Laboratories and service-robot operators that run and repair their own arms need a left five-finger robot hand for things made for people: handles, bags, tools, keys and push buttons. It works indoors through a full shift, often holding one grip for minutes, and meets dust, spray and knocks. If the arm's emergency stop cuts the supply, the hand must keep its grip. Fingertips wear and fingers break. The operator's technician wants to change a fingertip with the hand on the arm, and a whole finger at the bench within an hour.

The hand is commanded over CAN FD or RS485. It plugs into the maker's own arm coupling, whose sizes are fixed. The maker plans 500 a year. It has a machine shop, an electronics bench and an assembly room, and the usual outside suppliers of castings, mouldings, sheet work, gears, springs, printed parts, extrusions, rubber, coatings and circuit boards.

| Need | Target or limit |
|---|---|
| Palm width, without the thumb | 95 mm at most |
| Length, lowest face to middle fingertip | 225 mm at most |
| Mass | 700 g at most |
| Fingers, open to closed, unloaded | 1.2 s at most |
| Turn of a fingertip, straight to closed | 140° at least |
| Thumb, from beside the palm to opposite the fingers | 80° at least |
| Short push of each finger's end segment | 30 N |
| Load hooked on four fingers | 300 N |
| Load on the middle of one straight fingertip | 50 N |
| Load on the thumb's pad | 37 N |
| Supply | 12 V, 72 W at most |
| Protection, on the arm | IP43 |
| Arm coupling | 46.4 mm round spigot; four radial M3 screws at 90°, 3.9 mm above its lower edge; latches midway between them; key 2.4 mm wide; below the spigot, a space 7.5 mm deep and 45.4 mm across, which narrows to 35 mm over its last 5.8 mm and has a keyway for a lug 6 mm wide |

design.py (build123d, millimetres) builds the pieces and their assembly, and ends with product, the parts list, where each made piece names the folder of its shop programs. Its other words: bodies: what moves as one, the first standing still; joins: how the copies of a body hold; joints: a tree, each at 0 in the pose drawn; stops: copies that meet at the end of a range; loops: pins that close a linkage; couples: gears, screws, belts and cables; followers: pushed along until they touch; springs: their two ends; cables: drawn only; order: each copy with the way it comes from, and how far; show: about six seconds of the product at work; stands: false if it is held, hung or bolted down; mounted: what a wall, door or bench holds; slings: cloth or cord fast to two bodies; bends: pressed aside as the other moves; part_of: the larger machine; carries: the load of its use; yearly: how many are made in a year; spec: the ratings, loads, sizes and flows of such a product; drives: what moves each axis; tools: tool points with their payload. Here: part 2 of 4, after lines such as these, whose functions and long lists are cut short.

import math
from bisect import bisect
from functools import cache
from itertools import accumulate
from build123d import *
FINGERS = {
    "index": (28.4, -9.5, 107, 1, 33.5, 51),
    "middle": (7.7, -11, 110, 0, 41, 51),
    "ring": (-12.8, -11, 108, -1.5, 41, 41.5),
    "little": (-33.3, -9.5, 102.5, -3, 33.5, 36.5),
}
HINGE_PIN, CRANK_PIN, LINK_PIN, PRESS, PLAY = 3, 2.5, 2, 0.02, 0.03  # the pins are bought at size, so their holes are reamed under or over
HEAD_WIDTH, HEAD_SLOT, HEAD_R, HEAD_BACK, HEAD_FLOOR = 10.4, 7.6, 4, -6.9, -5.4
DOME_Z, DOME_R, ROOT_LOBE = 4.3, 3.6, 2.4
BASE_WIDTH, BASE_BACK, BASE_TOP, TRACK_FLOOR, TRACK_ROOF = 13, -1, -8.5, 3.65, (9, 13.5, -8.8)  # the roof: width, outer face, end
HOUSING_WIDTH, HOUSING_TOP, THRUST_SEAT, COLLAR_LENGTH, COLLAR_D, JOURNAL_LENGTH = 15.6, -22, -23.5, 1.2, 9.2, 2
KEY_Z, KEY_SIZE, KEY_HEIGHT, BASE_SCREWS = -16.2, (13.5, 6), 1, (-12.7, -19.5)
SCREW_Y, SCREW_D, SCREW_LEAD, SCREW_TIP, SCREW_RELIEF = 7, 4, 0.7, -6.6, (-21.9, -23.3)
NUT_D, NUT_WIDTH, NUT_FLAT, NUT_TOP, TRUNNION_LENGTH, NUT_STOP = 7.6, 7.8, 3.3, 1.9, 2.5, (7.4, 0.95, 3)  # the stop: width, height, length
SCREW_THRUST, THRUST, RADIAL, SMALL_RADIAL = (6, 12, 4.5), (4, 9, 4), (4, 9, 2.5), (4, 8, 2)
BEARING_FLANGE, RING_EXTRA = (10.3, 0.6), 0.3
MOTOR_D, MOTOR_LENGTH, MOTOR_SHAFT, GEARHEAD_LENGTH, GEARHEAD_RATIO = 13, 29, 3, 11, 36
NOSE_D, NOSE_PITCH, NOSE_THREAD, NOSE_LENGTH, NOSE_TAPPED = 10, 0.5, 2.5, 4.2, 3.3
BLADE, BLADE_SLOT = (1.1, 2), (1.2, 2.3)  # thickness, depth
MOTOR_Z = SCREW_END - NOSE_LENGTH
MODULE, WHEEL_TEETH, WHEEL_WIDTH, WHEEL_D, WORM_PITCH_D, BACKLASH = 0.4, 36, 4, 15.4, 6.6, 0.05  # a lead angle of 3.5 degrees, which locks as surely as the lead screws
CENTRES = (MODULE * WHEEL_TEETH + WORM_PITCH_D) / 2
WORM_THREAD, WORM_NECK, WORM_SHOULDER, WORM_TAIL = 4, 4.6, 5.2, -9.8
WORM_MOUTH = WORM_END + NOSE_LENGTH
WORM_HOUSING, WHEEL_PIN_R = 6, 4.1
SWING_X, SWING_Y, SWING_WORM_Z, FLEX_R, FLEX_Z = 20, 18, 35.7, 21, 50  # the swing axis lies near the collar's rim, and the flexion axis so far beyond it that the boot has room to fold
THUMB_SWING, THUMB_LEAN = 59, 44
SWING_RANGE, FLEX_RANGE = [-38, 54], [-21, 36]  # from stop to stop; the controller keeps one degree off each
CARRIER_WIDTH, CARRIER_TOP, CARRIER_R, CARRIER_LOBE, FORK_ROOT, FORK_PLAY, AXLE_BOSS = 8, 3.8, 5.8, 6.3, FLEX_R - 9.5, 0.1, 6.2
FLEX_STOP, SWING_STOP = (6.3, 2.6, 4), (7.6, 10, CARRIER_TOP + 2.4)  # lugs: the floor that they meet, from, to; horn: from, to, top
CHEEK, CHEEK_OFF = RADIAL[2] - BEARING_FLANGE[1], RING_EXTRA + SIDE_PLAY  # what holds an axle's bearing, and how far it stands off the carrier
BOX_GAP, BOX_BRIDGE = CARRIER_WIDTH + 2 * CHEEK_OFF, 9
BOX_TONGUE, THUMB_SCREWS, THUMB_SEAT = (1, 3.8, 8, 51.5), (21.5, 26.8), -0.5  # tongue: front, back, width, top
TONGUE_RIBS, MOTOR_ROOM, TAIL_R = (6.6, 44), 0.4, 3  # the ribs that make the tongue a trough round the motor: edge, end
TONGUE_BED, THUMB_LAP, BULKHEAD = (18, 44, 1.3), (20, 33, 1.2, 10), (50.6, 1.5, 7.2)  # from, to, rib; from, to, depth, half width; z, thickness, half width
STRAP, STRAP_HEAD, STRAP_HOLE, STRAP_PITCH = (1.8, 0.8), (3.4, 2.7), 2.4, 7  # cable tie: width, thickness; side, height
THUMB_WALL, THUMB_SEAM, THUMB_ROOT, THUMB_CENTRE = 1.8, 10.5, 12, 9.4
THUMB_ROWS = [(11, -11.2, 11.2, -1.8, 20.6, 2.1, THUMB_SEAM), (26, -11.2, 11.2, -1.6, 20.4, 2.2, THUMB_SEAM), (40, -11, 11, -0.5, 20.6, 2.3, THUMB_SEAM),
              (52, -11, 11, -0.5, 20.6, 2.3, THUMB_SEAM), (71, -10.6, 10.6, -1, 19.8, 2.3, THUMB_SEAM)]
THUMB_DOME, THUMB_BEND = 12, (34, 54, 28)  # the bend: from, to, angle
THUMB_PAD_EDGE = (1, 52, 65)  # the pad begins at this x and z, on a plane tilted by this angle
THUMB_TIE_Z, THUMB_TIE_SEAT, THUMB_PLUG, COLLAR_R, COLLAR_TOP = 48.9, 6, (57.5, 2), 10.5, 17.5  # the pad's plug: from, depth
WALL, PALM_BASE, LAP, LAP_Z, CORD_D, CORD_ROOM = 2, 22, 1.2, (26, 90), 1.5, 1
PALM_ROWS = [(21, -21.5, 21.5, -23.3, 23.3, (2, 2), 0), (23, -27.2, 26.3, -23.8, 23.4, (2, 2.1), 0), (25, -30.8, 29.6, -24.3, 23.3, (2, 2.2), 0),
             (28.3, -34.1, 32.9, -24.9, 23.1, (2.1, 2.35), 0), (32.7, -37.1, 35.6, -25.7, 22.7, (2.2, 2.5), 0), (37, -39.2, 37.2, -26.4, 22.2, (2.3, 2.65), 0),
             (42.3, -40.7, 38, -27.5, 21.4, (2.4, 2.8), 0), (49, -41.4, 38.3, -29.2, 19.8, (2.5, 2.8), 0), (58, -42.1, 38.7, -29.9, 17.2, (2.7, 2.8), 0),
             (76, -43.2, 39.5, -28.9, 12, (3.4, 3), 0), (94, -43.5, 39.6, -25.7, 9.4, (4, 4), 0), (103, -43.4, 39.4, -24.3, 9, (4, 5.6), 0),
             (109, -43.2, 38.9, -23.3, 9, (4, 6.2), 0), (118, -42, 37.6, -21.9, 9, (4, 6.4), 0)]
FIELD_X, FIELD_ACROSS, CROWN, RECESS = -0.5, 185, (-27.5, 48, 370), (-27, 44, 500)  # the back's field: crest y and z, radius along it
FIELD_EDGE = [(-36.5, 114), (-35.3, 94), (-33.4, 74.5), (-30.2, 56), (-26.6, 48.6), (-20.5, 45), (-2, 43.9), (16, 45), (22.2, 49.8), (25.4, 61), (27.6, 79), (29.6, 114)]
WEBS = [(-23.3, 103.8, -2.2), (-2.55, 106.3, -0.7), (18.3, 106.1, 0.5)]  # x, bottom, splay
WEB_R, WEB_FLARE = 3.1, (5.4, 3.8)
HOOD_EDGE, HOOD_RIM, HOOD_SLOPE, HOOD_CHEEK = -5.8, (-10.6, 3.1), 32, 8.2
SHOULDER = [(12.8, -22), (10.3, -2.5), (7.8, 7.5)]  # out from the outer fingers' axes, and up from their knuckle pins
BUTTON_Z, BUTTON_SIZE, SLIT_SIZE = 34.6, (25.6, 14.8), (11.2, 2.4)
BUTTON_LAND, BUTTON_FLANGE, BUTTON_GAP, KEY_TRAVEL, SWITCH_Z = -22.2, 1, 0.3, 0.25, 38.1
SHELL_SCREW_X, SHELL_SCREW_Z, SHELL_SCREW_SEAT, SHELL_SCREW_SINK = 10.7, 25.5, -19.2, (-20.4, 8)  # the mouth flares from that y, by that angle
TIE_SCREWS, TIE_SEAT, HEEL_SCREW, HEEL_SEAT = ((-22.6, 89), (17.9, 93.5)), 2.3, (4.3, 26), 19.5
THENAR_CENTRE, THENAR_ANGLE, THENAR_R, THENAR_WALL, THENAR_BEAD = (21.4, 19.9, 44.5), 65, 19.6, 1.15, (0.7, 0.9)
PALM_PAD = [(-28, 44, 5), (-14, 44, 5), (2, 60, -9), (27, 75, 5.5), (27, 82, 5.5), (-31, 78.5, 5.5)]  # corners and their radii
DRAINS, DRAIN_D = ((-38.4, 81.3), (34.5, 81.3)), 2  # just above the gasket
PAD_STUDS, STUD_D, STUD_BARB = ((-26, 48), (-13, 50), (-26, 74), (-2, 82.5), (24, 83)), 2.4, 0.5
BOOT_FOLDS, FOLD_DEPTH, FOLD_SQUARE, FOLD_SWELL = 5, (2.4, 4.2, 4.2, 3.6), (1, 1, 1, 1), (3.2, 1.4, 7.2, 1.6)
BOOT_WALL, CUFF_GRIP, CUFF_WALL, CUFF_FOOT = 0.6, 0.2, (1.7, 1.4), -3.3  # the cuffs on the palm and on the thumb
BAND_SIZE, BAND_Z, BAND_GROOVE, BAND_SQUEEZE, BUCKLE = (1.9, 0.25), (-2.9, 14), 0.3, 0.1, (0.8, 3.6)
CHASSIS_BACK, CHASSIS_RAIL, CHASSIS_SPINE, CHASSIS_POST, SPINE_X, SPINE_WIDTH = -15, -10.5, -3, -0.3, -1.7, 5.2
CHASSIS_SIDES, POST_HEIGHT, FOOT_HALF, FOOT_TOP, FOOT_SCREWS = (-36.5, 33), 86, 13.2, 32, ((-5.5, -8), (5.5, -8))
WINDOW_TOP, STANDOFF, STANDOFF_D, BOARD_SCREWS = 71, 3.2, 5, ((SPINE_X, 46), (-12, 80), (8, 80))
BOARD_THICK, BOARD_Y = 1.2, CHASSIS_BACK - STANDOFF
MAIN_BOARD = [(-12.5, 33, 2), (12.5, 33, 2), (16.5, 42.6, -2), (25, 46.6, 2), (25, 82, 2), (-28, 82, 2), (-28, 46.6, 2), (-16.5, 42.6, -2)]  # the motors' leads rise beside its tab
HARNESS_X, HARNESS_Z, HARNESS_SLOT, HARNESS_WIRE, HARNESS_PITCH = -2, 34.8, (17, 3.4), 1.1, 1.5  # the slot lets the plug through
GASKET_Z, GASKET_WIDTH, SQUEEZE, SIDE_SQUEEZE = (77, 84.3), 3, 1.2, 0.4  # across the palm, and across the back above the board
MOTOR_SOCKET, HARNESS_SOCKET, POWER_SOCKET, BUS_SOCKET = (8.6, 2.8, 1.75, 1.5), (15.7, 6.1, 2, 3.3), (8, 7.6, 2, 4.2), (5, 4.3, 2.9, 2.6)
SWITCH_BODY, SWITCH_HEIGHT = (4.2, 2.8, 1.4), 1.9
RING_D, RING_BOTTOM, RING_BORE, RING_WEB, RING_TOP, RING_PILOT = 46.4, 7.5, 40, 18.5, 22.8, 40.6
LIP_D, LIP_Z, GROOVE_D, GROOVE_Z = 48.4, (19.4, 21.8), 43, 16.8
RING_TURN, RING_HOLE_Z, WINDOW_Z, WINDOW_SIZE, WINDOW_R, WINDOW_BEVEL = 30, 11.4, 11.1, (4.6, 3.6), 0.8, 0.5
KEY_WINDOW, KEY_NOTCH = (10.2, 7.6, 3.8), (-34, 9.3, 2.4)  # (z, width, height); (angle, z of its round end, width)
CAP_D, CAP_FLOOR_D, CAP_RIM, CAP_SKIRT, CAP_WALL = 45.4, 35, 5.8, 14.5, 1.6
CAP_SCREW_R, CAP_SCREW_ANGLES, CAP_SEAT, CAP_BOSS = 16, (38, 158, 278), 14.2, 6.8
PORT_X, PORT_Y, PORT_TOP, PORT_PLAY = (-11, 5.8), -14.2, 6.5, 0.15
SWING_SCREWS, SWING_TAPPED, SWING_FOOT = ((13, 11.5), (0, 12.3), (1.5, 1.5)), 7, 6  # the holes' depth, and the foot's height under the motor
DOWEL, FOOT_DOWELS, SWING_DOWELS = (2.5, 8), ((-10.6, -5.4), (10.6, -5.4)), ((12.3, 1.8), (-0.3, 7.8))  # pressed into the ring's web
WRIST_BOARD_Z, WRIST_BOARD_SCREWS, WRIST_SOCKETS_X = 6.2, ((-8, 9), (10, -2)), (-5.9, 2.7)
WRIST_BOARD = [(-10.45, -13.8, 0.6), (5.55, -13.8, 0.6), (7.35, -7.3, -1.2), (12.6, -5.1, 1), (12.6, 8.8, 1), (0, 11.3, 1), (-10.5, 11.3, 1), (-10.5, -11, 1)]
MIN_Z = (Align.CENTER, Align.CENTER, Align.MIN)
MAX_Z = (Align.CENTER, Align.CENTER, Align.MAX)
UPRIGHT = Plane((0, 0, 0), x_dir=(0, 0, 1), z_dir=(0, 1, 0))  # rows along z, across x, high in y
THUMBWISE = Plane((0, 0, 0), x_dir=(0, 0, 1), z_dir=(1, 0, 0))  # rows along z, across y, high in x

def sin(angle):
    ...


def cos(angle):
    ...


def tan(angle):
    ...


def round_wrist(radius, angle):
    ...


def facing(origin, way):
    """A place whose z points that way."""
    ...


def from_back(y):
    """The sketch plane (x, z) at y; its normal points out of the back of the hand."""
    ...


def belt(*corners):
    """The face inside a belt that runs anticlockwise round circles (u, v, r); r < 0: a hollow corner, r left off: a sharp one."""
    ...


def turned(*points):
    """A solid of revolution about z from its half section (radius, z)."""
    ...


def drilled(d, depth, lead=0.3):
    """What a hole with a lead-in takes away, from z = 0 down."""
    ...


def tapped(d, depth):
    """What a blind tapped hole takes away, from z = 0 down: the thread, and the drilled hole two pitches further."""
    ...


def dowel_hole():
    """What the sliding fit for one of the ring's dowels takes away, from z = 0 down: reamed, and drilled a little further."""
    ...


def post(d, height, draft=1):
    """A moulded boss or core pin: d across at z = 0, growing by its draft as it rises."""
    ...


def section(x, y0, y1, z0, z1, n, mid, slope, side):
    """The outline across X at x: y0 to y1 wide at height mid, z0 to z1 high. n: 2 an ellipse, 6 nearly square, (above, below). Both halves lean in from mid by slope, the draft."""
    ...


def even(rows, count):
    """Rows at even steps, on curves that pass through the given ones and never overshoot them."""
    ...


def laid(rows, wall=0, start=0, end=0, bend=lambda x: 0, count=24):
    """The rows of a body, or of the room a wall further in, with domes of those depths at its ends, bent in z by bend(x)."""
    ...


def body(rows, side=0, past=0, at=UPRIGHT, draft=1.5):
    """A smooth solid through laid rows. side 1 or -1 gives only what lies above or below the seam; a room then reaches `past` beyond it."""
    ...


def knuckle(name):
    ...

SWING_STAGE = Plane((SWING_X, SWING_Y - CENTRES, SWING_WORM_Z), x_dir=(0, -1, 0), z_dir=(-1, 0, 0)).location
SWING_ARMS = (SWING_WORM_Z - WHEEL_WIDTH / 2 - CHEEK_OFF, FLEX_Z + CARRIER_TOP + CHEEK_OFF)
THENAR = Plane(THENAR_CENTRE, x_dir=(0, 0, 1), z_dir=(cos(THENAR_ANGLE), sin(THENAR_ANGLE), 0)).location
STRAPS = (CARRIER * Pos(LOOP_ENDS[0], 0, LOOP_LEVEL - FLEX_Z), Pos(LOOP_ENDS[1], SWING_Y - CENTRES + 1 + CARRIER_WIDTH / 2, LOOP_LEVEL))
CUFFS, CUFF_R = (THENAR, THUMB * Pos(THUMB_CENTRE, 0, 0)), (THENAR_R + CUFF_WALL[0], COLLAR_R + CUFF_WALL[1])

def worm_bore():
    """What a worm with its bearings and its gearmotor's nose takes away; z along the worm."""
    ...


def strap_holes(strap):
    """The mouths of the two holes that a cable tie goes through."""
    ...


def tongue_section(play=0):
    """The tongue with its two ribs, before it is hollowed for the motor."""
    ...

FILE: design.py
@cache
def make_worm_box():
    """The thumb's root: two cheeks on the flexion axis, the worm's housing, and a trough round the motor that ends in a tongue and carries both shells as far as the pad."""
    front, back, width, top = BOX_TONGUE
    half, floor, window, heel = BOX_GAP / 2 + CHEEK, CENTRES - 5.4, (-6.4, 6.4), WORM_TAIL + TAIL_R
    with BuildPart() as box:
        with Locations((CENTRES, 0, WORM_TAIL)):  # the tail is round, for the boot slides over it
            Cylinder(WORM_HOUSING, WORM_MOUTH - WORM_TAIL, rotation=(0, 0, 180), align=MIN_Z)
        fillet(box.edges().sort_by(Axis.Z)[0], TAIL_R)
        with BuildSketch(Plane.XZ):
            add(belt((0, 0, AXLE_BOSS), (floor + 1, heel + 2, 2), (floor + 3, BOX_BRIDGE + 1.5), (front + 0.6, BOX_BRIDGE + 1.5), (front - 1.3, 8.2, -1.9)))  # hollowed for the boot's last fold
        extrude(amount=half, both=True)
        with Locations((floor, 0, heel)):
            Box(CENTRES - floor, 2 * WORM_HOUSING, WORM_MOUTH - heel, align=(Align.MIN, Align.CENTER, Align.MIN))
        with Locations((front, 0, BOX_BRIDGE)):
            Box(back - front, width, top - BOX_BRIDGE, align=(Align.MIN, Align.CENTER, Align.MIN))
        with BuildSketch(Plane.XY.offset(BOX_BRIDGE)):
            add(tongue_section())
        extrude(amount=TONGUE_RIBS[1] - BOX_BRIDGE)
        with Locations((CENTRES, 0, WORM_MOUTH)):
            Cylinder(MOTOR_D / 2 + MOTOR_ROOM, top, align=MIN_Z, mode=Mode.SUBTRACT)
        for x, gap, reach in ((floor, BOX_GAP, (-14, BOX_BRIDGE)), (FLEX_STOP[0], BOX_GAP, window), (CENTRES - 1.5, WHEEL_WIDTH + 1, window)):  # room for the carrier and its wheel
            with BuildSketch(Plane.YZ.offset(x)):
                with Locations((0, sum(reach) / 2)):
                    RectangleRounded(gap, reach[1] - reach[0], 1.6)
            extrude(amount=-20, mode=Mode.SUBTRACT)
        with Locations((CENTRES, 0, 0)):
            add(worm_bore(), mode=Mode.SUBTRACT)
        with Locations(facing((0, half, 0), (0, 1, 0)), facing((0, -half, 0), (0, -1, 0))):  # the bearings go in from outside, up to their flanges
            add(drilled(RADIAL[1], half), mode=Mode.SUBTRACT)
        for z, d in (*((z, 2) for z in THUMB_SCREWS), (THUMB_TIE_Z, 2.5)):
            with Locations(facing((front, 0, z), (-1, 0, 0))):
                add(drilled(d, back - front, 0.2), mode=Mode.SUBTRACT)
    return box.part


def stop_ear(swing, side):
    """The corners, from the boss outward, of the upper arm's ear that the carrier's horn meets at that swing."""
    half, (inner, outer, _) = CARRIER_WIDTH / 2, SWING_STOP
    corners = ((inner, half - 1.6, -1.6), (outer - 0.4, half, 0), (outer - 0.4, half + 2, 0))
    return [(*tuple(Vector(SWING_X, SWING_Y) + Vector(u, side * v).rotate(Axis.Z, THUMB_SWING + swing))[:2], r) for u, v, r in corners]


@cache
def make_swing_housing():
    """Stands on the wrist ring: the swing worm's housing, and two arms for the swing shaft's bearings, the upper one with the swing's stops."""
    worm_y, mouth, tail = SWING_Y - CENTRES, SWING_X - WORM_MOUTH, SWING_X - WORM_TAIL
    low, high = SWING_ARMS
    back, under, column = worm_y - WORM_HOUSING, SWING_WORM_Z - 5.8, SWING_X - 8.6
    with BuildPart() as housing:
        with BuildSketch(Plane.XY.offset(RING_TOP)):  # foot
            add(belt((-1, 0.5, 2), (13.5, 0.5, 2), (13.5, 11.8, 2), (9.4, 15.5, 2), (-1, 15.5, 2)))
        extrude(amount=low - RING_TOP)
        with Locations((mouth, worm_y + MOTOR_D / 2 + 0.2, RING_TOP + SWING_FOOT)):  # room for the motor
            Box(20, 20, 10, align=(Align.MAX, Align.MAX, Align.MIN), mode=Mode.SUBTRACT)
        with Locations((mouth, back, under)):  # round the worm
            Box(tail - mouth, WORM_HOUSING + 5.2, SWING_WORM_Z + WORM_HOUSING - under, align=(Align.MIN,) * 3)
        with Locations(SWING_STAGE):  # its end tapers to clear the shell
            add(turned((4.2, WORM_TAIL), (9.2, WORM_TAIL + 9), (10, WORM_TAIL + 9), (10, WORM_TAIL)), mode=Mode.SUBTRACT)
        with Locations((mouth, worm_y + 1, under)):  # column
            Box(column - mouth, CARRIER_WIDTH, high - under, align=(Align.MIN,) * 3)
        with Locations(*strap_holes(STRAPS[1])):
            add(drilled(STRAP_HOLE, CARRIER_WIDTH), mode=Mode.SUBTRACT)
        root, boss, corner = ((mouth, worm_y + 1), (column + 2, worm_y + 1)), (SWING_X, SWING_Y, AXLE_BOSS), (mouth, worm_y + 1 + CARRIER_WIDTH)
        with BuildSketch(Plane.XY.offset(low - CHEEK)):  # arms
            add(belt(root[0], (SWING_X + 5, worm_y + 1), boss, corner))
        with BuildSketch(Plane.XY.offset(high)):
            add(belt(*root, *stop_ear(SWING_RANGE[0], -1)[::-1], boss, *stop_ear(SWING_RANGE[1], 1), corner))
        extrude(amount=CHEEK)
        with BuildSketch(from_back(worm_y + 1.5)):  # room for the wheel
            with Locations((SWING_X, SWING_WORM_Z)):
                RectangleRounded(14.2, 2 * (SWING_WORM_Z - low), 2.05)
        extrude(amount=-8, mode=Mode.SUBTRACT)
        with Locations(SWING_STAGE):
            add(worm_bore(), mode=Mode.SUBTRACT)
        with Locations((SWING_X, SWING_Y, high + CHEEK), facing((SWING_X, SWING_Y, low - CHEEK), (0, 0, -1))):  # the bearings go in from outside, up to their flanges
            add(drilled(RADIAL[1], CHEEK), mode=Mode.SUBTRACT)
        with Locations(*[facing((*at, RING_TOP), (0, 0, -1)) for at in SWING_SCREWS]):
            add(tapped(2.5, SWING_TAPPED), mode=Mode.SUBTRACT)
        with Locations(*[facing((*at, RING_TOP), (0, 0, -1)) for at in SWING_DOWELS]):
            add(dowel_hole(), mode=Mode.SUBTRACT)
        with Locations(facing((HEEL_SCREW[0], 17.5, HEEL_SCREW[1]), (0, 1, 0))):
            add(tapped(2, 4.6), mode=Mode.SUBTRACT)
    return housing.part


def thumb_bend(z):
    """How far the thumb has curved toward its pad at z."""
    start, end, angle = THUMB_BEND
    return -tan(angle) * (min(max(z - start, 0), end - start) ** 2 / (2 * (end - start)) + max(z - end, 0))


def thumb_rows(wall=0):
    return laid(THUMB_ROWS, wall, end=THUMB_DOME, bend=thumb_bend, count=28)


def thumb_pad_plane(back=0):
    x, z, angle = THUMB_PAD_EDGE
    return Plane((x, 0, z), z_dir=(-sin(angle), 0, cos(angle))).offset(-back)


def thumb_collar():
    """What the root's end face and the groove for the boot take away."""
    with BuildPart() as cut:
        with Locations((THUMB_CENTRE, 0, 0)):
            add(turned((COLLAR_R + 0.3, 9), (COLLAR_R + 0.3, THUMB_ROOT + 1.2), (COLLAR_R, THUMB_ROOT + 1.8), (COLLAR_R, COLLAR_TOP - 0.5), (13, COLLAR_TOP + 1.5), (13, 9)))
        with BuildSketch(Plane.XZ):
            Polygon((-5, 9), (25, 9), (25, THUMB_ROOT + 0.25), (THUMB_SEAM, THUMB_ROOT), (-5, THUMB_ROOT + 0.25), align=None)
        extrude(amount=14, both=True)
    return cut.part


def tongue_room():
    """What the worm box's tongue takes away from a shell."""
    front, back, width, top = BOX_TONGUE
    with BuildPart() as room:
        with Locations((front, 0, 0)):
            Box(back - front, width + 0.1, top + 0.5, align=(Align.MIN, Align.CENTER, Align.MIN))
        with BuildSketch():
            add(tongue_section(0.05))
        extrude(amount=TONGUE_RIBS[1] + 0.5)
    return room.part


@cache
def make_thumb_front():
    """Slides onto the tongue, whose bevelled edges lie in its bed; the back's lips run in a rebate along its seam."""
    (_, back, width, _), (start, end, rib), (first, _, depth, half) = BOX_TONGUE, TONGUE_BED, THUMB_LAP
    with BuildPart() as bed:
        with Locations((back - 0.4, 0, start)):
            Box(8, width + 2 * rib, end - start, align=(Align.MAX, Align.CENTER, Align.MIN))
    with BuildPart() as shell:
        add(body(thumb_rows(), side=-1, at=THUMBWISE))
        add(body(thumb_rows(THUMB_WALL), side=-1, past=1, at=THUMBWISE) - bed.part, mode=Mode.SUBTRACT)
        split(bisect_by=thumb_pad_plane(), keep=Keep.BOTTOM)
        add(thumb_collar(), mode=Mode.SUBTRACT)
        add(tongue_room(), mode=Mode.SUBTRACT)
        with Locations((THUMB_SEAM - depth - 0.1, 0, first - 0.5)):
            Box(3, 2 * half + 0.15, 30, align=(Align.MIN, Align.CENTER, Align.MIN), mode=Mode.SUBTRACT)
        with Locations(*[facing((THUMB_SEAT, 0, z), (-1, 0, 0)) for z in THUMB_SCREWS]):
            add(post(4.2, 4), mode=Mode.SUBTRACT)
            Cylinder(1.1, 4, mode=Mode.SUBTRACT)
    return shell.part


def thumb_bulkhead(half, height):
    """A wall across the thumb's back, whose foot straddles the tongue."""
    z, thick, _ = BULKHEAD
    with BuildPart() as wall:
        with BuildSketch(Plane.YZ.offset(BOX_TONGUE[0] + 0.8)):
            with Locations((0, z)):
                Rectangle(2 * half, thick)
        extrude(amount=height, taper=-0.6)
    return wall.part


@cache
def make_thumb_back():
    """Carries the pad, and is screwed to the end of the tongue."""
    (first, last, depth, half), foot = THUMB_LAP, facing((BOX_TONGUE[1], 0, THUMB_TIE_Z), (1, 0, 0))
    with BuildPart() as shell:
        add(body(thumb_rows(), side=1, at=THUMBWISE))
        add(body(thumb_rows(THUMB_WALL), side=1, past=1, at=THUMBWISE) - thumb_bulkhead(12, 18) - foot * post(7.2, 16), mode=Mode.SUBTRACT)
        add([thumb_bulkhead(BULKHEAD[2], 6.5), foot * post(7.2, 6)])
        with Locations(*[(THUMB_SEAM - depth, side * (half - 0.45), first) for side in (-1, 1)]):
            Box(depth + 2.8, 0.9, last - first, align=(Align.MIN, Align.CENTER, Align.MIN))
        add(thumb_collar(), mode=Mode.SUBTRACT)
        add(tongue_room(), mode=Mode.SUBTRACT)
        with Locations(facing((THUMB_TIE_SEAT, 0, THUMB_TIE_Z), (1, 0, 0))):
            add(post(4.8, 16), mode=Mode.SUBTRACT)
            Cylinder(1.35, 6, mode=Mode.SUBTRACT)
    return shell.part


@cache
def make_thumb_pad():
    start, depth = THUMB_PLUG
    with BuildPart() as plug:  # it sits in the back shell
        with BuildSketch(Plane.XZ):
            Polygon(*[(THUMB_SEAM + thumb_bend(z) + x, z + rise) for z, x, rise in ((start, -0.3, 0), (start, depth, 0.1), (80, depth, 0), (80, -0.3, 0))], align=None)
        extrude(amount=12, both=True)
        add(body(thumb_rows(THUMB_WALL + 0.1), side=1, past=0.6, at=THUMBWISE), mode=Mode.INTERSECT)
    with BuildPart() as pad:
        add(body(thumb_rows(), side=-1, at=THUMBWISE))
        split(bisect_by=thumb_pad_plane(), keep=Keep.TOP)
        add(plug.part)
    return pad.part


def round_boot(sizes, angle):
    """A size that is given for the four sides of the boot, at that angle from its top."""
    k = angle // 90
    return sizes[k] + (sizes[(k + 1) % 4] - sizes[k]) * sin(angle % 90) ** 2


def fold_line(angle, off):
    """Points along the boot from cuff to cuff, at that angle from its top, and that far outside the middle of its wall."""
    ends = (CUFFS[0] * Rot(0, 0, angle) * Pos(THENAR_R + 0.2, 0, 1.8), CUFFS[1] * Rot(0, 0, 180 + angle) * Pos(COLLAR_R + 0.5, 0, THUMB_ROOT - 1.9))
    start, run, radial = ends[0].position, ends[1].position - ends[0].position, [end.x_axis.direction for end in ends]
    along = run.normalized()
    out = along.cross(ends[0].y_axis.direction + ends[1].y_axis.direction).normalized() * -1

    def middle(t):
        turn = 360 * BOOT_FOLDS * t
        return Vector(run.length * (t + round_boot(FOLD_SQUARE, angle) * sin(2 * turn) / (4 * math.pi * BOOT_FOLDS)), round_boot(FOLD_SWELL, angle) * (1 - abs(2 * t - 1) ** 3) - round_boot(FOLD_DEPTH, angle) * sin(turn / 2) ** 2)

    wall = [middle(t) + (middle(t + 0.001) - middle(t - 0.001)).normalized().rotate(Axis.Z, 90) * off for t in (k / (12 * BOOT_FOLDS) for k in range(1, 12 * BOOT_FOLDS))]
    first, last = (end.position + (out + way) * (off / (1 + out.dot(way))) for end, way in zip(ends, radial))  # mitred
    return [(ends[0] * Pos(off, 0, -1.1)).position, first, *[start + along * p.X + out * p.Y for p in wall], last, (ends[1] * Pos(off, 0, 1.1)).position]


def boot_skin(off):
    """The folded part of the boot, that far outside the middle of its wall: its faces, and its two rims."""
    rings = [Wire([Edge.make_spline(list(ring), periodic=True, parameters=list(range(13)))]) for ring in zip(*[fold_line(angle, off) for angle in range(15, 360, 30)])]
    flanks = [0, 1, *range(4, len(rings) - 2, 6), len(rings) - 2, len(rings) - 1]  # a face for each crest and each root
    return [Shell.make_loft(rings[a:b + 1]).face() for a, b in zip(flanks, flanks[1:])], (rings[0], rings[-1])


def boot_cuffs():
    """The ends of the boot, over the palm's collar and the thumb's, each with a groove for its clamp. The bores are drawn as moulded, and are stretched over the collars."""
    (big, small), root, (bead, wide), foot, top = CUFF_R, THUMB_ROOT, THENAR_BEAD, CUFF_FOOT, COLLAR_TOP - 0.5
    palm, thumb = THENAR_R - CUFF_GRIP, COLLAR_R - CUFF_GRIP
    groove = lambda r, z: [(r, z - 0.1), (r - BAND_GROOVE, z), (r - BAND_GROOVE, z + BAND_SIZE[0]), (r, z + BAND_SIZE[0] + 0.1)]
    return (CUFFS[0] * turned((palm, foot), (big, foot), *groove(big, BAND_Z[0]), (big, 0.5), (big - 0.6, 1.1), (palm - 0.4, 1.1), (palm - 0.4, 0), (palm + bead + 0.2, 0), (palm + bead + 0.2, -wide), (palm, -wide)),
            CUFFS[1] * turned((thumb - 0.5, root - 1.1), (small - 0.3, root - 1.1), (small, root - 0.7), *groove(small, BAND_Z[1]), (small, top - 0.5), (small - 0.5, top),
                              (thumb, top), (thumb, root + 1.8), (thumb + 0.3, root + 1.2), (thumb + 0.3, root - 0.1), (thumb - 0.5, root - 0.1)))


@cache
def make_boot():
    """Silicone bellows from the collar on the palm to the groove in the thumb. All round, its folded wall is longer than the cuffs ever stand apart."""
    (outside, rims), (inside, holes) = boot_skin(BOOT_WALL / 2), boot_skin(-BOOT_WALL / 2)
    with BuildPart() as boot:
        add(Solid(Shell([*outside, *inside, *[Face(rim, [hole]) for rim, hole in zip(rims, holes)]])))
        add(boot_cuffs())
    return boot.part


# ================================================================ Palm
def field_y(x, z, crest=CROWN):
    return crest[0] + (x - FIELD_X) ** 2 / (2 * FIELD_ACROSS) + (z - crest[1]) ** 2 / (2 * crest[2])


def field(crest=CROWN, wall=0):
    """All that lies outside the gently crowned field of the back."""
    x, (y, z, along) = FIELD_X, crest
    with BuildPart() as cut:
        with BuildSketch(Plane.XY.offset(z)):
            with Locations((x, y)):
                Rectangle(96, 24)
            with Locations((x, y + FIELD_ACROSS)):
                Circle(FIELD_ACROSS - wall, mode=Mode.SUBTRACT)
        spine = Axis((0, y + along, z), (-1, 0, 0))
        revolve(axis=spine, revolution_arc=16)
    return cut.part.rotate(spine, -3)


def field_recess():
    """The field lies a little below the rest of the back, inside a bevelled U."""
    edge = [Vector(x, field_y(x, z, RECESS), z) for x, z in FIELD_EDGE]
    outward = [(b - a).cross(Vector(0, -1, 0)).normalized() for a, b in zip(edge[:1] + edge, edge[1:] + edge[-1:])]
    steps = [0, *accumulate((b - a).length for a, b in zip(edge, edge[1:]))]
    with BuildPart() as cut:
        for y in (-31, -17):
            rim = Edge.make_spline([(p.X + n.X * (p.Y - y) * 0.7, p.Z + n.Z * (p.Y - y) * 0.7) for p, n in zip(edge, outward)], parameters=steps)
            with BuildSketch(from_back(y)):
                add(Face(Wire([rim, Edge.make_line(rim @ 1, rim @ 0)])))
        loft(ruled=True)
        add(field(RECESS), mode=Mode.INTERSECT)
    return cut.part


def floor_wedge(z):
    """All that lies under a floor at z, which rises from the seam by its draft."""
    with BuildPart() as cut:
        with BuildSketch(Plane.YZ):
            Polygon((-40, 10), (40, 10), (40, z + 40 * tan(0.7)), (0, z), (-40, z + 40 * tan(0.7)), align=None)
        extrude(amount=50, both=True)
    return cut.part


def wrist_hole():
    r, top = RING_PILOT / 2 + 0.1, PALM_BASE + WALL + 0.5
    return turned((0, PALM_BASE - 3), (r, PALM_BASE - 3), (r, top), (0, top))


def web(x, z, splay):
    """The flared notch between two knuckles, square to the field."""
    (wide, deep), y = WEB_FLARE, field_y(x, z + WEB_R)
    normal = Vector((x - FIELD_X) / FIELD_ACROSS, -1, (z + WEB_R - CROWN[1]) / CROWN[2])
    with BuildPart() as cut:
        with BuildSketch(Plane.XZ) as flare:
            with BuildLine():
                Spline((WEB_R, -deep), (WEB_R + 0.36 * wide, -0.32 * deep), (WEB_R + wide, -0.2), tangents=[(0.05, 1), (1, 0.12)])
                Polyline((WEB_R + wide, -0.2), (WEB_R + wide + 1.3, -0.05), (WEB_R + wide + 1.3, 3), (0, 3), (0, -deep - 6), (WEB_R - 0.3, -deep - 6), (WEB_R, -deep))
            make_face()
        revolve(axis=Axis.Z, revolution_arc=180)
        extrude(flare.sketch + mirror(flare.sketch, Plane.YZ, mode=Mode.PRIVATE), amount=14, dir=(0, -1, 0))
    across = normal.cross(Vector(sin(splay), 0, cos(splay)))
    return Plane((x, y, z + WEB_R - 0.8), x_dir=across, z_dir=normal).location * cut.part


def knuckle_bay(name):
    """The room in which a finger's root turns, in front of its hood."""
    outer = {"index": 1, "little": -1}.get(name, 0)
    with BuildPart() as bay:
        with BuildSketch(Plane.XY.offset(BASE_TOP - 1.5)):
            edge = [(HOOD_CHEEK - 1.4, HOOD_EDGE), (HOOD_CHEEK - 0.5, HOOD_EDGE + 0.6), (HOOD_CHEEK, HOOD_EDGE + 3.4), (HOOD_CHEEK + 0.2, 14)] if outer else [(11, HOOD_EDGE), (11.3, 14)]
            add(belt(*[((outer or 1) * x, y) for x, y in (*edge, (-11.3, 14), (-11, HOOD_EDGE))][::outer or 1]))
        extrude(amount=30)
        if outer:
            with BuildSketch(Plane.YZ):
                Polygon((HOOD_EDGE, -1.6), (5.6, -2.6), (10.2, BASE_TOP - 0.3), (14, BASE_TOP - 0.4), (14, 20), (HOOD_EDGE, 20), align=None)
            extrude(amount=outer * 14)
    return knuckle(name) * bay.part


def shoulder(name, side):
    """The palm's edge runs in to the width of the outer knuckle's hood."""
    with BuildPart() as cut:
        for y, inward in ((-14, 1.2), (12, -0.6)):
            with BuildSketch(from_back(y)):
                with BuildLine():
                    edge = ThreePointArc(*[(side * (x - inward), z) for x, z in SHOULDER])
                    Polyline(edge @ 1, (side * 16, SHOULDER[2][1]), (side * 16, SHOULDER[0][1]), edge @ 0)
                make_face()
        loft(ruled=True)
    return knuckle(name) * cut.part


def hood_end(name):
    y, z = HOOD_RIM
    with BuildPart() as cut:
        with BuildSketch(Plane.YZ):
            Polygon((y - 4, z - 4 * tan(HOOD_SLOPE)), (y + 6, z + 6 * tan(HOOD_SLOPE)), (y + 6, 22), (y - 4, 22), align=None)
        extrude(amount=11, both=True)
    return knuckle(name) * cut.part


def hood_room(name, grow=0):
    """Under a hood: room for the knuckle head and its dome."""
    with BuildPart() as room:
        with BuildSketch(Plane.XY.offset(-13)):
            with BuildLine():
                half, back = HEAD_WIDTH / 2 + 0.3 + grow, HEAD_BACK - 0.3 - grow
                Polyline((half, back), (half + 0.2, 0), (-half - 0.2, 0), (-half, back))
                ThreePointArc((-half, back), (0, HEAD_FLOOR - DOME_R - 0.3 - grow), (half, back))
            make_face()
        extrude(amount=25)
    return knuckle(name) * room.part


def palm_top(drop=0):
    """All that lies above the stepped top of the palm shell, which rounds off toward the palm."""
    tops = sorted((x, z + BASE_TOP) for x, _, z, *_ in FINGERS.values())
    line = [(x + side * 8.4, z - drop) for x, z in tops for side in (-1, 1)]
    line = [(-50, line[0][1]), *line[1:-1], (46, line[-1][1])]
    with BuildPart() as cut:
        for y, fall in ((-1, -0.1), (5, 0.5), (8, 1.7), (12, 6)):
            with BuildSketch(from_back(y - drop * (y > 0))):
                Polygon(*[(x, z - fall) for x, z in line], (46, 125), (-50, 125), align=None)
        loft(ruled=True)
    return cut.part


def back_room(wall=WALL):
    with BuildPart() as room:
        add(body(laid(PALM_ROWS, wall), side=-1, past=1))
        add(field(RECESS, wall), mode=Mode.SUBTRACT)
        add(floor_wedge(PALM_BASE + wall), mode=Mode.SUBTRACT)
        with BuildSketch(from_back(3)):  # it ends under the webs
            Polygon((-50, WEBS[0][1] - 2 * wall - 2), (WEBS[1][0], WEBS[1][1] - 2 * wall + 0.8), (46, WEBS[2][1] - 2 * wall + 0.8), (46, 125), (-50, 125), align=None)
        extrude(amount=35, taper=-1.5, mode=Mode.SUBTRACT)
    return room.part


def lap(wall, depth, ends=0):
    """The lapped seam along both edges of the palm: what lies a wall inside the skin, to that depth behind the seam."""
    with BuildPart() as slab:
        with BuildSketch(from_back(0.4)):
            with Locations((0, sum(LAP_Z) / 2)):
                Rectangle(100, LAP_Z[1] - LAP_Z[0] + 2 * ends)
        extrude(amount=depth + 0.4, taper=2)
        add(body(laid(PALM_ROWS, wall), side=-1, past=0.6), mode=Mode.INTERSECT)
    return slab.part


def button_shape(grow, y, height):
    """The button's oval, from y toward the back of the hand, narrowing by its draft."""
    with BuildPart() as oval:
        with BuildSketch(from_back(y)):
            with Locations((0, BUTTON_Z)):
                SlotOverall(BUTTON_SIZE[0] + 2 * grow, BUTTON_SIZE[1] + 2 * grow)
        extrude(amount=height, taper=1)
    return oval.part


@cache
def back_skin():
    with BuildPart() as skin:
        add(body(laid(PALM_ROWS), side=-1))
        add(field(), mode=Mode.SUBTRACT)
        add(field_recess(), mode=Mode.SUBTRACT)
    return skin.part


def shell_screw_places():
    return [facing((side * SHELL_SCREW_X, SHELL_SCREW_SEAT, SHELL_SCREW_Z), (0, -1, 0)) for side in (-1, 1)]

@cache
def make_back_shell():
    with BuildPart() as bosses:
        with Locations(*[facing((side * SHELL_SCREW_X, CHASSIS_BACK, SHELL_SCREW_Z), (0, -1, 0)) for side in (-1, 1)]):
            add(post(6.2, 12))
    with BuildPart() as inside:  # bosses, and the land that the button's flange rests on
        add(bosses.part)
        with Locations(*[facing((x, CHASSIS_BACK, z), (0, -1, 0)) for x, z in TIE_SCREWS]):
            add(post(4.8, 12))
        with BuildSketch(from_back(BUTTON_LAND)):
            with Locations((0, BUTTON_Z)):
                SlotOverall(BUTTON_SIZE[0] + 3.4, BUTTON_SIZE[1] + 3.4)
        extrude(amount=7, taper=-1)
    with BuildPart() as shell:
        add(back_skin())
        add(floor_wedge(PALM_BASE), mode=Mode.SUBTRACT)
        for notch in WEBS:
            add(web(*notch), mode=Mode.SUBTRACT)
        for name in FINGERS:
            add(hood_end(name), mode=Mode.SUBTRACT)
            add(knuckle_bay(name), mode=Mode.SUBTRACT)
        add([shoulder("index", 1), shoulder("little", -1)], mode=Mode.SUBTRACT)
        add(back_room() - inside.part, mode=Mode.SUBTRACT)
        for name in FINGERS:
            add(hood_room(name), mode=Mode.SUBTRACT)
        add(wrist_hole() - (bosses.part - floor_wedge(RING_TOP + 0.1)), mode=Mode.SUBTRACT)
        add(lap(WALL / 2, LAP + CORD_ROOM, 0.2), mode=Mode.SUBTRACT)
        add(button_shape(0.29, BUTTON_LAND + 2.4, 10), mode=Mode.SUBTRACT)
        with Locations(*shell_screw_places()):
            add(post(4.1, 8), mode=Mode.SUBTRACT)
            Cylinder(1.15, 12, mode=Mode.SUBTRACT)
        with Locations(*[facing((side * SHELL_SCREW_X, SHELL_SCREW_SINK[0], SHELL_SCREW_Z), (0, -1, 0)) for side in (-1, 1)]):
            add(post(4.1, 6, SHELL_SCREW_SINK[1]), mode=Mode.SUBTRACT)
        with Locations(*[facing((x, CHASSIS_BACK - 5.4, z), (0, 1, 0)) for x, z in TIE_SCREWS]):
            add(post(1.6, 6, 0.6), mode=Mode.SUBTRACT)
    return shell.part


def slit(grow, y, height):
    with BuildPart() as bar:
        with BuildSketch(from_back(y)):
            with Locations((0, BUTTON_Z)):
                SlotOverall(SLIT_SIZE[0] + 2 * grow, SLIT_SIZE[1] + 2 * grow)
        extrude(amount=height, taper=1)
    return bar.part


SWITCH_TOP = BOARD_Y - BOARD_THICK - SWITCH_HEIGHT
SLIT_LAND = BUTTON_LAND - 1.3


@cache
def make_button():
    """A cap flush with the back, with a flange behind the shell and a finger that presses the switch."""
    with BuildPart() as button:
        add(back_skin() & button_shape(0.05, BUTTON_LAND + 0.5, 8))
        with BuildSketch(from_back(BUTTON_LAND)):
            with Locations((0, BUTTON_Z + 0.6)):
                SlotOverall(BUTTON_SIZE[0] + 2.4, BUTTON_SIZE[1] + 1.2)
            with Locations((-SHELL_SCREW_X, SHELL_SCREW_Z), (SHELL_SCREW_X, SHELL_SCREW_Z)):
                Circle(3.5, mode=Mode.SUBTRACT)
        extrude(amount=-BUTTON_FLANGE)
        with BuildSketch(from_back(SLIT_LAND)):
            with Locations((0, BUTTON_Z + 1)):
                SlotOverall(BUTTON_SIZE[0] - 6, BUTTON_SIZE[1] - 5)
        extrude(amount=-3, taper=-2, mode=Mode.SUBTRACT)
        with Locations(facing((0, SWITCH_TOP - BUTTON_GAP, SWITCH_Z), (0, -1, 0))):
            add(post(2.4, 3))
        add(slit(0.08, SLIT_LAND + 0.2, 5), mode=Mode.SUBTRACT)
    return button.part


@cache
def make_light_guide():
    with BuildPart() as guide:
        add(back_skin() & slit(0.03, SLIT_LAND + 0.2, 5))
        with BuildSketch(from_back(SLIT_LAND)):
            with Locations((0, BUTTON_Z)):
                SlotOverall(SLIT_SIZE[0] + 2, SLIT_SIZE[1] + 2)
        extrude(amount=-1)
    return guide.part


def thenar_bore(grow=0):
    r = THENAR_R - THENAR_WALL + grow
    return THENAR * turned((0, -19), (r - 0.3, -19), (r + 0.1, 5), (0, 5))


def palm_room(wall=WALL):
    with BuildPart() as room:
        add(body(laid(PALM_ROWS, wall), side=1, past=LAP + 0.2))
        add(floor_wedge(PALM_BASE + wall), mode=Mode.SUBTRACT)
        add(palm_top(wall), mode=Mode.SUBTRACT)
    return room.part


def base_notch(name):
    """Where a finger base passes through the top of the palm shell."""
    half, roof, face, step = BASE_WIDTH / 2 + 0.3, TRACK_ROOF[0] / 2 + 0.3, TRACK_ROOF[1] + 0.3, SCREW_Y + NUT_FLAT + 0.3
    edge = [(half + 0.1, 7), (half, step), (roof + 0.1, step + 1.5), (roof, face)]
    with BuildPart() as notch:
        with BuildSketch(Plane.XY.offset(BASE_TOP - 5)):
            Polygon(*edge, *[(-x, y) for x, y in edge[::-1]], align=None)
        extrude(amount=8)
    return knuckle(name) * notch.part


def palm_screw_places():
    return [facing((x, TIE_SEAT, z), (0, 1, 0)) for x, z in TIE_SCREWS] + [facing((HEEL_SCREW[0], HEEL_SEAT, HEEL_SCREW[1]), (0, 1, 0))]


@cache
def make_palm_shell():
    """The palm side, with the collar that the thumb comes out of."""
    bead, wide = THENAR_BEAD
    with BuildPart() as inside:
        with Locations(*[facing((x, CHASSIS_POST, z), (0, 1, 0)) for x, z in TIE_SCREWS], facing((HEEL_SCREW[0], 17.5, HEEL_SCREW[1]), (0, 1, 0))):
            add(post(6.6, 14))
    with BuildPart() as shell:
        add(body(laid(PALM_ROWS), side=1))
        with Locations(THENAR * Pos(0, 0, CUFF_FOOT - 0.1)):  # a land for the boot's cuff
            Cylinder(CUFF_R[0] + 4, 8, align=MIN_Z, mode=Mode.SUBTRACT)
        add((THENAR * turned((0, -20), (THENAR_R + 0.3, -20), (THENAR_R, -wide), (THENAR_R + bead, -wide), (THENAR_R + bead, -wide / 2), (THENAR_R + 0.2, 0), (0, 0))).split(Plane.XZ.offset(-0.5), Keep.BOTTOM))
        add(lap(WALL / 2 + 0.1, LAP))
        add(floor_wedge(PALM_BASE), mode=Mode.SUBTRACT)
        add(palm_top(), mode=Mode.SUBTRACT)
        add(palm_room() - inside.part, mode=Mode.SUBTRACT)
        add(thenar_bore(), mode=Mode.SUBTRACT)
        add(wrist_hole() - (inside.part - floor_wedge(RING_TOP + 0.1)), mode=Mode.SUBTRACT)
        for name in FINGERS:
            add(base_notch(name), mode=Mode.SUBTRACT)
        with Locations(*palm_screw_places()):
            add(post(4.5, 10), mode=Mode.SUBTRACT)
            Cylinder(1.2, 8, mode=Mode.SUBTRACT)
        with Locations(*[facing((x, 1, z), (0, 1, 0)) for x, z in PAD_STUDS]):
            add(post(STUD_D, 24, 0.5), mode=Mode.SUBTRACT)
        with Locations(*[facing((x, 1, z), (0, 1, 0)) for x, z in DRAINS]):
            add(post(DRAIN_D, 12), mode=Mode.SUBTRACT)
    return shell.part


def palm_pad_outline():
    with BuildPart() as prism:
        with BuildSketch(from_back(3)):
            add(belt(*PALM_PAD))
        extrude(amount=-25)
    return prism.part


@cache
def make_palm_pad():
    """A silicone skin on the palm, for grip."""
    skin, room, r = body(laid(PALM_ROWS), side=1), palm_room(), STUD_D / 2
    with BuildPart() as pad:
        add(palm_pad_outline() & skin.translate((0, 1.8, 0)))
        add(skin.translate((0, 0.02, 0)), mode=Mode.SUBTRACT)
        for x, z in PAD_STUDS:  # barbed studs, pulled through the shell
            inner = min(p.Y for k in range(8) for p, _ in room.find_intersection_points(Axis((x + 2 * cos(45 * k), 0, z + 2 * sin(45 * k)), (0, 1, 0))) if p.Y > 0)
            outer = max(p.Y for p, _ in skin.find_intersection_points(Axis((x, 0, z), (0, 1, 0)))) + 0.9 - inner
            with Locations(facing((x, inner, z), (0, 1, 0))):
                add(turned((0, -2), (r - 0.4, -2), (r + STUD_BARB + 0.1, -0.5), (r + STUD_BARB + 0.1, 0), (r, 0), (r, outer), (0, outer)))
    return pad.part


@cache
def make_chassis():
    """A frame with a spine, a cradle for each finger base, posts for the board and a foot on the wrist ring."""
    left, right = CHASSIS_SIDES
    tops = sorted((x, z + BASE_TOP - 0.3) for x, _, z, *_ in FINGERS.values())
    (x0, z0), (x1, z1), (x2, z2), (x3, z3) = tops
    with BuildPart() as chassis:
        with BuildSketch(from_back(CHASSIS_BACK)):
            add(belt((-FOOT_HALF, RING_TOP), (FOOT_HALF, RING_TOP), (FOOT_HALF + 2.5, RING_TOP + 1.2, -2.5), (20.5, 38, 6), (right - 8, 54, 8), (right - 2, z3 - 2, 2), (x3 - 8, z3), (x2 + 6.5, z2), (x2 - 8, z2),
                     (x1 + 7, z1), (x1 - 7, z1), (x0 + 8.5, z0), (left + 2, z0 - 2, 2), (left + 8, 54, 8), (-23, 38, 6), (-FOOT_HALF - 2.5, RING_TOP + 1.2, -2.5)))
        extrude(amount=CHASSIS_BACK - CHASSIS_POST)
        with BuildSketch(from_back(CHASSIS_SPINE)):
            with Locations((0, POST_HEIGHT - 40)):
                Rectangle(90, 80)
        extrude(amount=-5, mode=Mode.SUBTRACT)
        with BuildSketch(from_back(CHASSIS_RAIL)):
            for side in (-1, 1):
                with Locations((SPINE_X + side * (SPINE_WIDTH / 2 + 25), (FOOT_TOP + POST_HEIGHT) / 2)):
                    RectangleRounded(50, POST_HEIGHT - FOOT_TOP, 3.3)
                with Locations((side * (FOOT_HALF + 15), FOOT_TOP)):
                    Rectangle(30, 30)
        extrude(amount=-12, mode=Mode.SUBTRACT)
        with BuildSketch(from_back(CHASSIS_BACK)):  # windows for the motor leads
            for inner, outer, low in ((SPINE_X - SPINE_WIDTH / 2 - 3.3, left + 8.8, -18), (SPINE_X + SPINE_WIDTH / 2 + 3.3, right - 8.8, 16)):
                corners = [(inner, FOOT_TOP + 3.3, 3.3), (inner, WINDOW_TOP - 3.3, 3.3), (outer, WINDOW_TOP - 3.3, 3.3), (outer, 52, 3.3), (low, FOOT_TOP + 3.3, 3.3)]
                add(belt(*corners[::1 if outer < 0 else -1]))
        extrude(amount=-15, mode=Mode.SUBTRACT)
        for name in FINGERS:
            with BuildSketch(Plane(knuckle(name) * from_back(BASE_BACK).location)):
                outer = {"index": 4, "little": -4}.get(name, 0)
                for width, top in ((BASE_WIDTH, 0), (HOUSING_WIDTH, HOUSING_TOP + 3.3)):
                    with Locations((outer, top)):
                        RectangleRounded(width + 0.3 + 2 * abs(outer), top - MOTOR_Z + 4.5, 3.3, align=(Align.CENTER, Align.MAX))
            extrude(amount=-15, mode=Mode.SUBTRACT)
            with BuildSketch(Plane(knuckle(name) * from_back(BASE_BACK).location)):
                with Locations((0, KEY_Z)):
                    SlotOverall(KEY_SIZE[0] + 0.05, KEY_SIZE[1] + 0.05, rotation=90)
            extrude(amount=KEY_HEIGHT + 0.2, mode=Mode.SUBTRACT)
            with Locations(*base_screw_places(name)):
                Cylinder(1.35, 6, align=MAX_Z, mode=Mode.SUBTRACT)
                Cylinder(2.6, 3, align=MIN_Z, mode=Mode.SUBTRACT)
        with Locations(*[facing((x, BOARD_Y, z), (0, -1, 0)) for x, z in BOARD_SCREWS]):
            Cylinder(STANDOFF_D / 2, STANDOFF, align=MAX_Z)
            add(tapped(2, 4.6), mode=Mode.SUBTRACT)
        with Locations(*[facing((side * SHELL_SCREW_X, CHASSIS_BACK, SHELL_SCREW_Z), (0, -1, 0)) for side in (-1, 1)]):
            add(tapped(2, 5.4), mode=Mode.SUBTRACT)
        with Locations(*[facing((x, CHASSIS_POST, z), (0, 1, 0)) for x, z in TIE_SCREWS]):
            add(drilled(2.4, 16), mode=Mode.SUBTRACT)
        with Locations(*[facing((*at, RING_TOP), (0, 0, -1)) for at in FOOT_SCREWS]):
            add(tapped(3, 6.6), mode=Mode.SUBTRACT)
        with Locations(*[facing((*at, RING_TOP), (0, 0, -1)) for at in FOOT_DOWELS]):
            add(dowel_hole(), mode=Mode.SUBTRACT)
    return chassis.part


@cache
def make_palm_gasket():
    """A flat comb across the bearing housings, which shuts the motors' room off from the open knuckles. It is drawn as cut, into what it presses."""
    little, ring, middle, index = sorted(x for x, *_ in FINGERS.values())
    level, half = GASKET_Z[0] + GASKET_WIDTH / 2, HOUSING_WIDTH / 2 - SIDE_SQUEEZE
    row = next(r for r in even(laid(PALM_ROWS, WALL), 400) if r[0] >= level)
    with BuildPart() as gasket:
        with BuildSketch():
            add(Face(UPRIGHT * section(0, *row[1:6], CHASSIS_POST - SQUEEZE, tan(1.5), 1)))
            with Locations((little, CHASSIS_RAIL - SQUEEZE)):
                Rectangle(index - little, SQUEEZE - CHASSIS_RAIL, align=(Align.MIN, Align.MIN))
            with Locations((ring, CHASSIS_SPINE - SQUEEZE)):
                Rectangle(middle - ring, 10, align=(Align.MIN, Align.MAX), mode=Mode.SUBTRACT)
            for x, y, z, splay, *_ in FINGERS.values():
                with Locations((x + (level - z) * tan(splay), y)):
                    add(belt((-half, -5), (half, -5), (0, SCREW_Y + SIDE_SQUEEZE - SQUEEZE, half)), mode=Mode.SUBTRACT)
        extrude(amount=GASKET_WIDTH)
    return gasket.part


@cache
def make_back_gasket():
    """A bar across the chassis above the board, with a block down each side that meets the palm gasket. It is drawn as moulded, into what it presses."""
    left, right = CHASSIS_SIDES[0] + SIDE_SQUEEZE, CHASSIS_SIDES[1] - SIDE_SQUEEZE
    with BuildPart() as gasket:
        add(back_room())
        with Locations((0, CHASSIS_POST, GASKET_Z[0])):
            Box(100, 40, GASKET_Z[1] + GASKET_WIDTH - GASKET_Z[0], align=(Align.CENTER, Align.MAX, Align.MIN), mode=Mode.INTERSECT)
        with Locations((left, CHASSIS_BACK + SQUEEZE, GASKET_Z[1])):
            Box(right - left, 20, 30, align=(Align.MIN, Align.MIN, Align.CENTER), mode=Mode.SUBTRACT)
            Box(right - left, 40, 10, align=(Align.MIN, Align.CENTER, Align.MAX), mode=Mode.SUBTRACT)
        for name in ("index", "little"):
            with Locations(knuckle(name) * Pos(0, BASE_BACK + SIDE_SQUEEZE, HOUSING_TOP)):
                Box(HOUSING_WIDTH - 2 * SIDE_SQUEEZE, 20, 30, align=(Align.CENTER, Align.MIN, Align.CENTER), mode=Mode.SUBTRACT)
    return gasket.part


def base_screw_places(name):
    """Where the heads of a finger base's two screws bear."""
    return [knuckle(name) * facing((0, BASE_BACK - 3, z), (0, -1, 0)) for z in BASE_SCREWS]


@cache
def make_main_board():
    """Controller, six motor drivers and both bus transceivers."""
    with BuildPart() as board:
        with BuildSketch():
            add(belt(*MAIN_BOARD))
            with Locations(*BOARD_SCREWS):
                Circle(1.1, mode=Mode.SUBTRACT)
        extrude(amount=BOARD_THICK)
    return board.part


# ================================================================ Wrist
CAP_SCREWS = [round_wrist(CAP_SCREW_R, angle) for angle in CAP_SCREW_ANGLES]
SLOT_Y = BOARD_Y + HARNESS_SOCKET[2] / 2 + 0.5


@cache
def make_wrist_ring():
    """The coupling to the arm: four radial M3 holes, four bevelled latch windows and a key notch. It is drawn with the windows on its axes."""
    r, lip, groove, bore = RING_D / 2, LIP_D / 2, GROOVE_D / 2, RING_BORE / 2
    with BuildPart() as ring:
        add(turned((0, RING_WEB), (bore, RING_WEB), (bore, RING_BOTTOM + 0.4), (bore + 0.4, RING_BOTTOM), (r - 0.3, RING_BOTTOM), (r, RING_BOTTOM + 0.3), (r, GROOVE_Z), (groove, GROOVE_Z), (groove, LIP_Z[0]),
                   (lip, LIP_Z[0]), (lip, LIP_Z[1] - 0.4), (lip - 0.4, LIP_Z[1]), (RING_PILOT / 2, LIP_Z[1]), (RING_PILOT / 2, RING_TOP - 0.3), (RING_PILOT / 2 - 0.3, RING_TOP), (0, RING_TOP)))
        for angle in range(0, 360, 90):
            z, *size = KEY_WINDOW if angle == 270 else (WINDOW_Z, *WINDOW_SIZE)
            for start, depth, taper in ((bore - 2, 6, 0), (r - WINDOW_BEVEL, 1, -45)):
                with BuildSketch(Plane.XZ.rotated((0, 0, angle)).offset(start)):
                    with Locations((0, z)):
                        RectangleRounded(*size, WINDOW_R)
                extrude(amount=depth, taper=taper, mode=Mode.SUBTRACT)
            with Locations(facing((*round_wrist(r, angle + 45), RING_HOLE_Z), (*round_wrist(1, angle + 45), 0))):
                Cylinder(1.5, 9, mode=Mode.SUBTRACT)
        angle, z, width = KEY_NOTCH
        with BuildSketch(Plane.XZ.rotated((0, 0, angle - RING_TURN)).offset(bore - 2)):
            SlotCenterPoint((0, RING_BOTTOM), (0, z), width)
        extrude(amount=6, mode=Mode.SUBTRACT)
        with BuildSketch(Plane.XY.offset(RING_TOP).rotated((0, 0, -RING_TURN))):  # holes in the web
            for places, d in ((FOOT_SCREWS, 3.2), (SWING_SCREWS, 2.7), (CAP_SCREWS, 2.5), (FOOT_DOWELS + SWING_DOWELS, DOWEL[0] - PRESS)):
                with Locations(*places):
                    Circle(d / 2)
            with Locations((0, SLOT_Y)):
                SlotOverall(*HARNESS_SLOT)
        extrude(amount=RING_WEB - RING_TOP, mode=Mode.SUBTRACT)
        with Locations(*[Rot(0, 0, -RING_TURN) * Pos(*at, RING_TOP) for at in FOOT_DOWELS + SWING_DOWELS]):
            add(drilled(DOWEL[0] - PRESS, 1), mode=Mode.SUBTRACT)
    return ring.part


@cache
def make_grommet():
    """Shuts the harness slot, with a hole for each wire."""
    (length, width), lip = HARNESS_SLOT, 0.8
    with BuildPart() as grommet:
        with BuildSketch(Plane.XY.offset(RING_WEB - lip)):
            with Locations((0, SLOT_Y)):
                SlotOverall(length + SIDE_SQUEEZE, width + SIDE_SQUEEZE)
        extrude(amount=RING_TOP - RING_WEB + lip)
        with BuildSketch(Plane.XY.offset(RING_WEB)):
            with Locations((0, SLOT_Y + 1.2)):
                SlotOverall(length - 2, width)
        extrude(amount=-lip)
        with BuildSketch(Plane.XY.offset(RING_TOP)):
            with Locations((0, SLOT_Y - 0.5)):
                SlotOverall(length - 4, width + 0.6)
        extrude(amount=lip)
        with BuildSketch():
            with Locations((0, SLOT_Y)):
                with GridLocations(HARNESS_PITCH, 0, 8, 1):
                    Circle(HARNESS_WIRE / 2)
        extrude(amount=30, mode=Mode.SUBTRACT)
    return grommet.part


def cap_room(wall=CAP_WALL):
    skirt = RING_BORE / 2 - 0.1 - wall
    return turned((0, wall), (CAP_FLOOR_D / 2 - wall / 2, wall), (skirt - 0.2, wall + 1.6), (skirt, CAP_SKIRT), (skirt + 3, CAP_SKIRT), (skirt + 3, RING_WEB + 1), (0, RING_WEB + 1))


def port_recess():
    """The notch in the cone, open below for the fingers; the sockets' mouths lie in its back wall."""
    left, right = PORT_X
    with BuildPart() as notch:
        with BuildSketch(Plane.XY.offset(PORT_TOP)):
            with Locations(((left + right) / 2, PORT_Y - 5)):
                Rectangle(right - left, 10)
        extrude(amount=-PORT_TOP - 1, taper=-2)
    return notch.part


def socket_beds():
    """What the power socket and the bus socket take out of the notch's back wall, as they come down with their board."""
    with BuildPart() as beds:
        for x, (width, _, height, _) in zip(WRIST_SOCKETS_X, (POWER_SOCKET, BUS_SOCKET)):
            with BuildSketch(Plane.XY.offset(WRIST_BOARD_Z - height - PORT_PLAY)):
                with Locations((x, PORT_Y + 1.5)):
                    Rectangle(width + 2 * PORT_PLAY, 3.4)
            extrude(amount=height + 0.3, taper=-1)
    return beds.part


@cache
def make_wrist_cap():
    """The black base under the ring, which carries the wrist board."""
    skirt = RING_BORE / 2 - 0.1
    with BuildPart() as inside:
        with Locations(*[facing((*at, RING_WEB + 0.5), (0, 0, -1)) for at in CAP_SCREWS]):
            add(post(CAP_BOSS, RING_WEB, 0.7))
        with Locations(*[facing((*at, WRIST_BOARD_Z), (0, 0, -1)) for at in WRIST_BOARD_SCREWS]):
            add(post(4.6, WRIST_BOARD_Z))
        for top, edge in ((WRIST_BOARD_Z - 0.1, PORT_Y + CAP_WALL), (PORT_TOP + CAP_WALL, WRIST_BOARD[0][1] - WRIST_BOARD[0][2] - PORT_PLAY)):  # the notch's back wall under the board, and its roof up to the board's edge
            with BuildSketch(Plane.XY.offset(top)):
                with Locations((PORT_X[0] - CAP_WALL, edge)):
                    Rectangle(CAP_SCREWS[0][0] - PORT_X[0] + CAP_WALL, 10, align=(Align.MIN, Align.MAX))
            extrude(amount=-top, taper=-1)
    with BuildPart() as cap:
        add(turned((0, 0), (CAP_FLOOR_D / 2, 0), (CAP_D / 2 - 0.1, CAP_RIM), (CAP_D / 2, RING_BOTTOM), (skirt, RING_BOTTOM), (skirt - 0.1, CAP_SKIRT - 0.4), (skirt - 0.2, CAP_SKIRT), (skirt - 0.2, RING_WEB), (0, RING_WEB)))
        with BuildSketch(Plane.XY.offset(4)):  # the lug that keys it in the arm
            with Locations((16.6, -4.5)):
                RectangleRounded(6, 6, 0.8)
        extrude(amount=-3.8, taper=2)
        add(cap_room() - inside.part, mode=Mode.SUBTRACT)
        add(port_recess(), mode=Mode.SUBTRACT)
        add(socket_beds(), mode=Mode.SUBTRACT)
        with BuildSketch():  # field for the type plate
            RectangleRounded(18, 14, 2)
        extrude(amount=0.3, mode=Mode.SUBTRACT)
        with Locations(*[facing((*at, CAP_SEAT), (0, 0, -1)) for at in CAP_SCREWS]):
            add(post(4.7, CAP_SEAT + 1, 0.7), mode=Mode.SUBTRACT)
            Cylinder(1.35, 10, mode=Mode.SUBTRACT)
        with Locations(*[(*at, 0.9) for at in WRIST_BOARD_SCREWS]):
            add(post(1.6, WRIST_BOARD_Z, 0.6), mode=Mode.SUBTRACT)
    return cap.part


@cache
def make_wrist_board():
    """Power and bus sockets, fuse and surge diode."""
    with BuildPart() as board:
        with BuildSketch():
            add(belt(*WRIST_BOARD))
            with Locations(*WRIST_BOARD_SCREWS):
                Circle(1.2, mode=Mode.SUBTRACT)
        extrude(amount=BOARD_THICK)
    return board.part


def tube(bore, outside, z0, z1):
    return turned((bore / 2, z0), (outside / 2, z0), (outside / 2, z1), (bore / 2, z1))


@cache
def make_gearmotor():
    """Encoder cap, brushless motor, two-stage planetary gearhead and threaded nose; the shoulder is z = 0."""
    r, nose, tip, gear, end = MOTOR_D / 2, NOSE_D / 2, NOSE_LENGTH, -GEARHEAD_LENGTH, -MOTOR_LENGTH
    with BuildPart() as case:
        add(turned((0, -3), (1.52, -3), (1.52, tip - 0.3), (3.7, tip - 0.3), (3.7, tip), (4.45, tip), (4.45, NOSE_THREAD), (nose, NOSE_THREAD), (nose, 0), (r, 0),
                   (r, gear + 0.3), (r - 0.3, gear), (r, gear - 0.3), (r, end + 3), (r - 0.3, end + 3), (r - 0.3, end + 0.5), (r - 0.8, end), (0, end)))
    return case.part


@cache
def make_gearmotor_shaft():
    with BuildPart() as shaft:
        add(turned((0, -3), (MOTOR_SHAFT / 2, -3), (MOTOR_SHAFT / 2, NOSE_LENGTH + BLADE[1]), (0, NOSE_LENGTH + BLADE[1])))
        with Locations(*[(side * (BLADE[0] / 2 + 1), 0, NOSE_LENGTH - 0.2) for side in (-1, 1)]):
            Box(2, 4, 3, align=MIN_Z, mode=Mode.SUBTRACT)
    return shaft.part


def inner_ring(size, extra=0):
    bore, _, width = size
    with BuildPart() as ring:
        add(tube(bore, bore + 1.3, -extra, width + extra))
        add(tube(bore + 0.7, bore + 2, width / 2 - 0.42, width / 2 + 0.42), mode=Mode.SUBTRACT)
    return ring.part


def outer_ring(size, flanged=False):
    """With its balls and shields."""
    bore, outside, width = size
    with BuildPart() as ring:
        add(tube(outside - 1.5, outside, 0, width))
        add(tube(bore + 1.34, outside - 1, 0.25, width - 0.25))
        add(tube(bore + 0.72, bore + 2, width / 2 - 0.4, width / 2 + 0.4))
        if flanged:
            add(tube(outside - 1, BEARING_FLANGE[0], 0, BEARING_FLANGE[1]))
    return ring.part


def thrust_race(size):
    """Housing washer, cage and balls."""
    bore, outside, width = size
    with BuildPart() as race:
        add(tube(bore + 0.2, outside, 0.7 * width, width))
        add(tube(bore + 0.8, outside - 0.8, 0.3 * width, 0.7 * width))
    return race.part
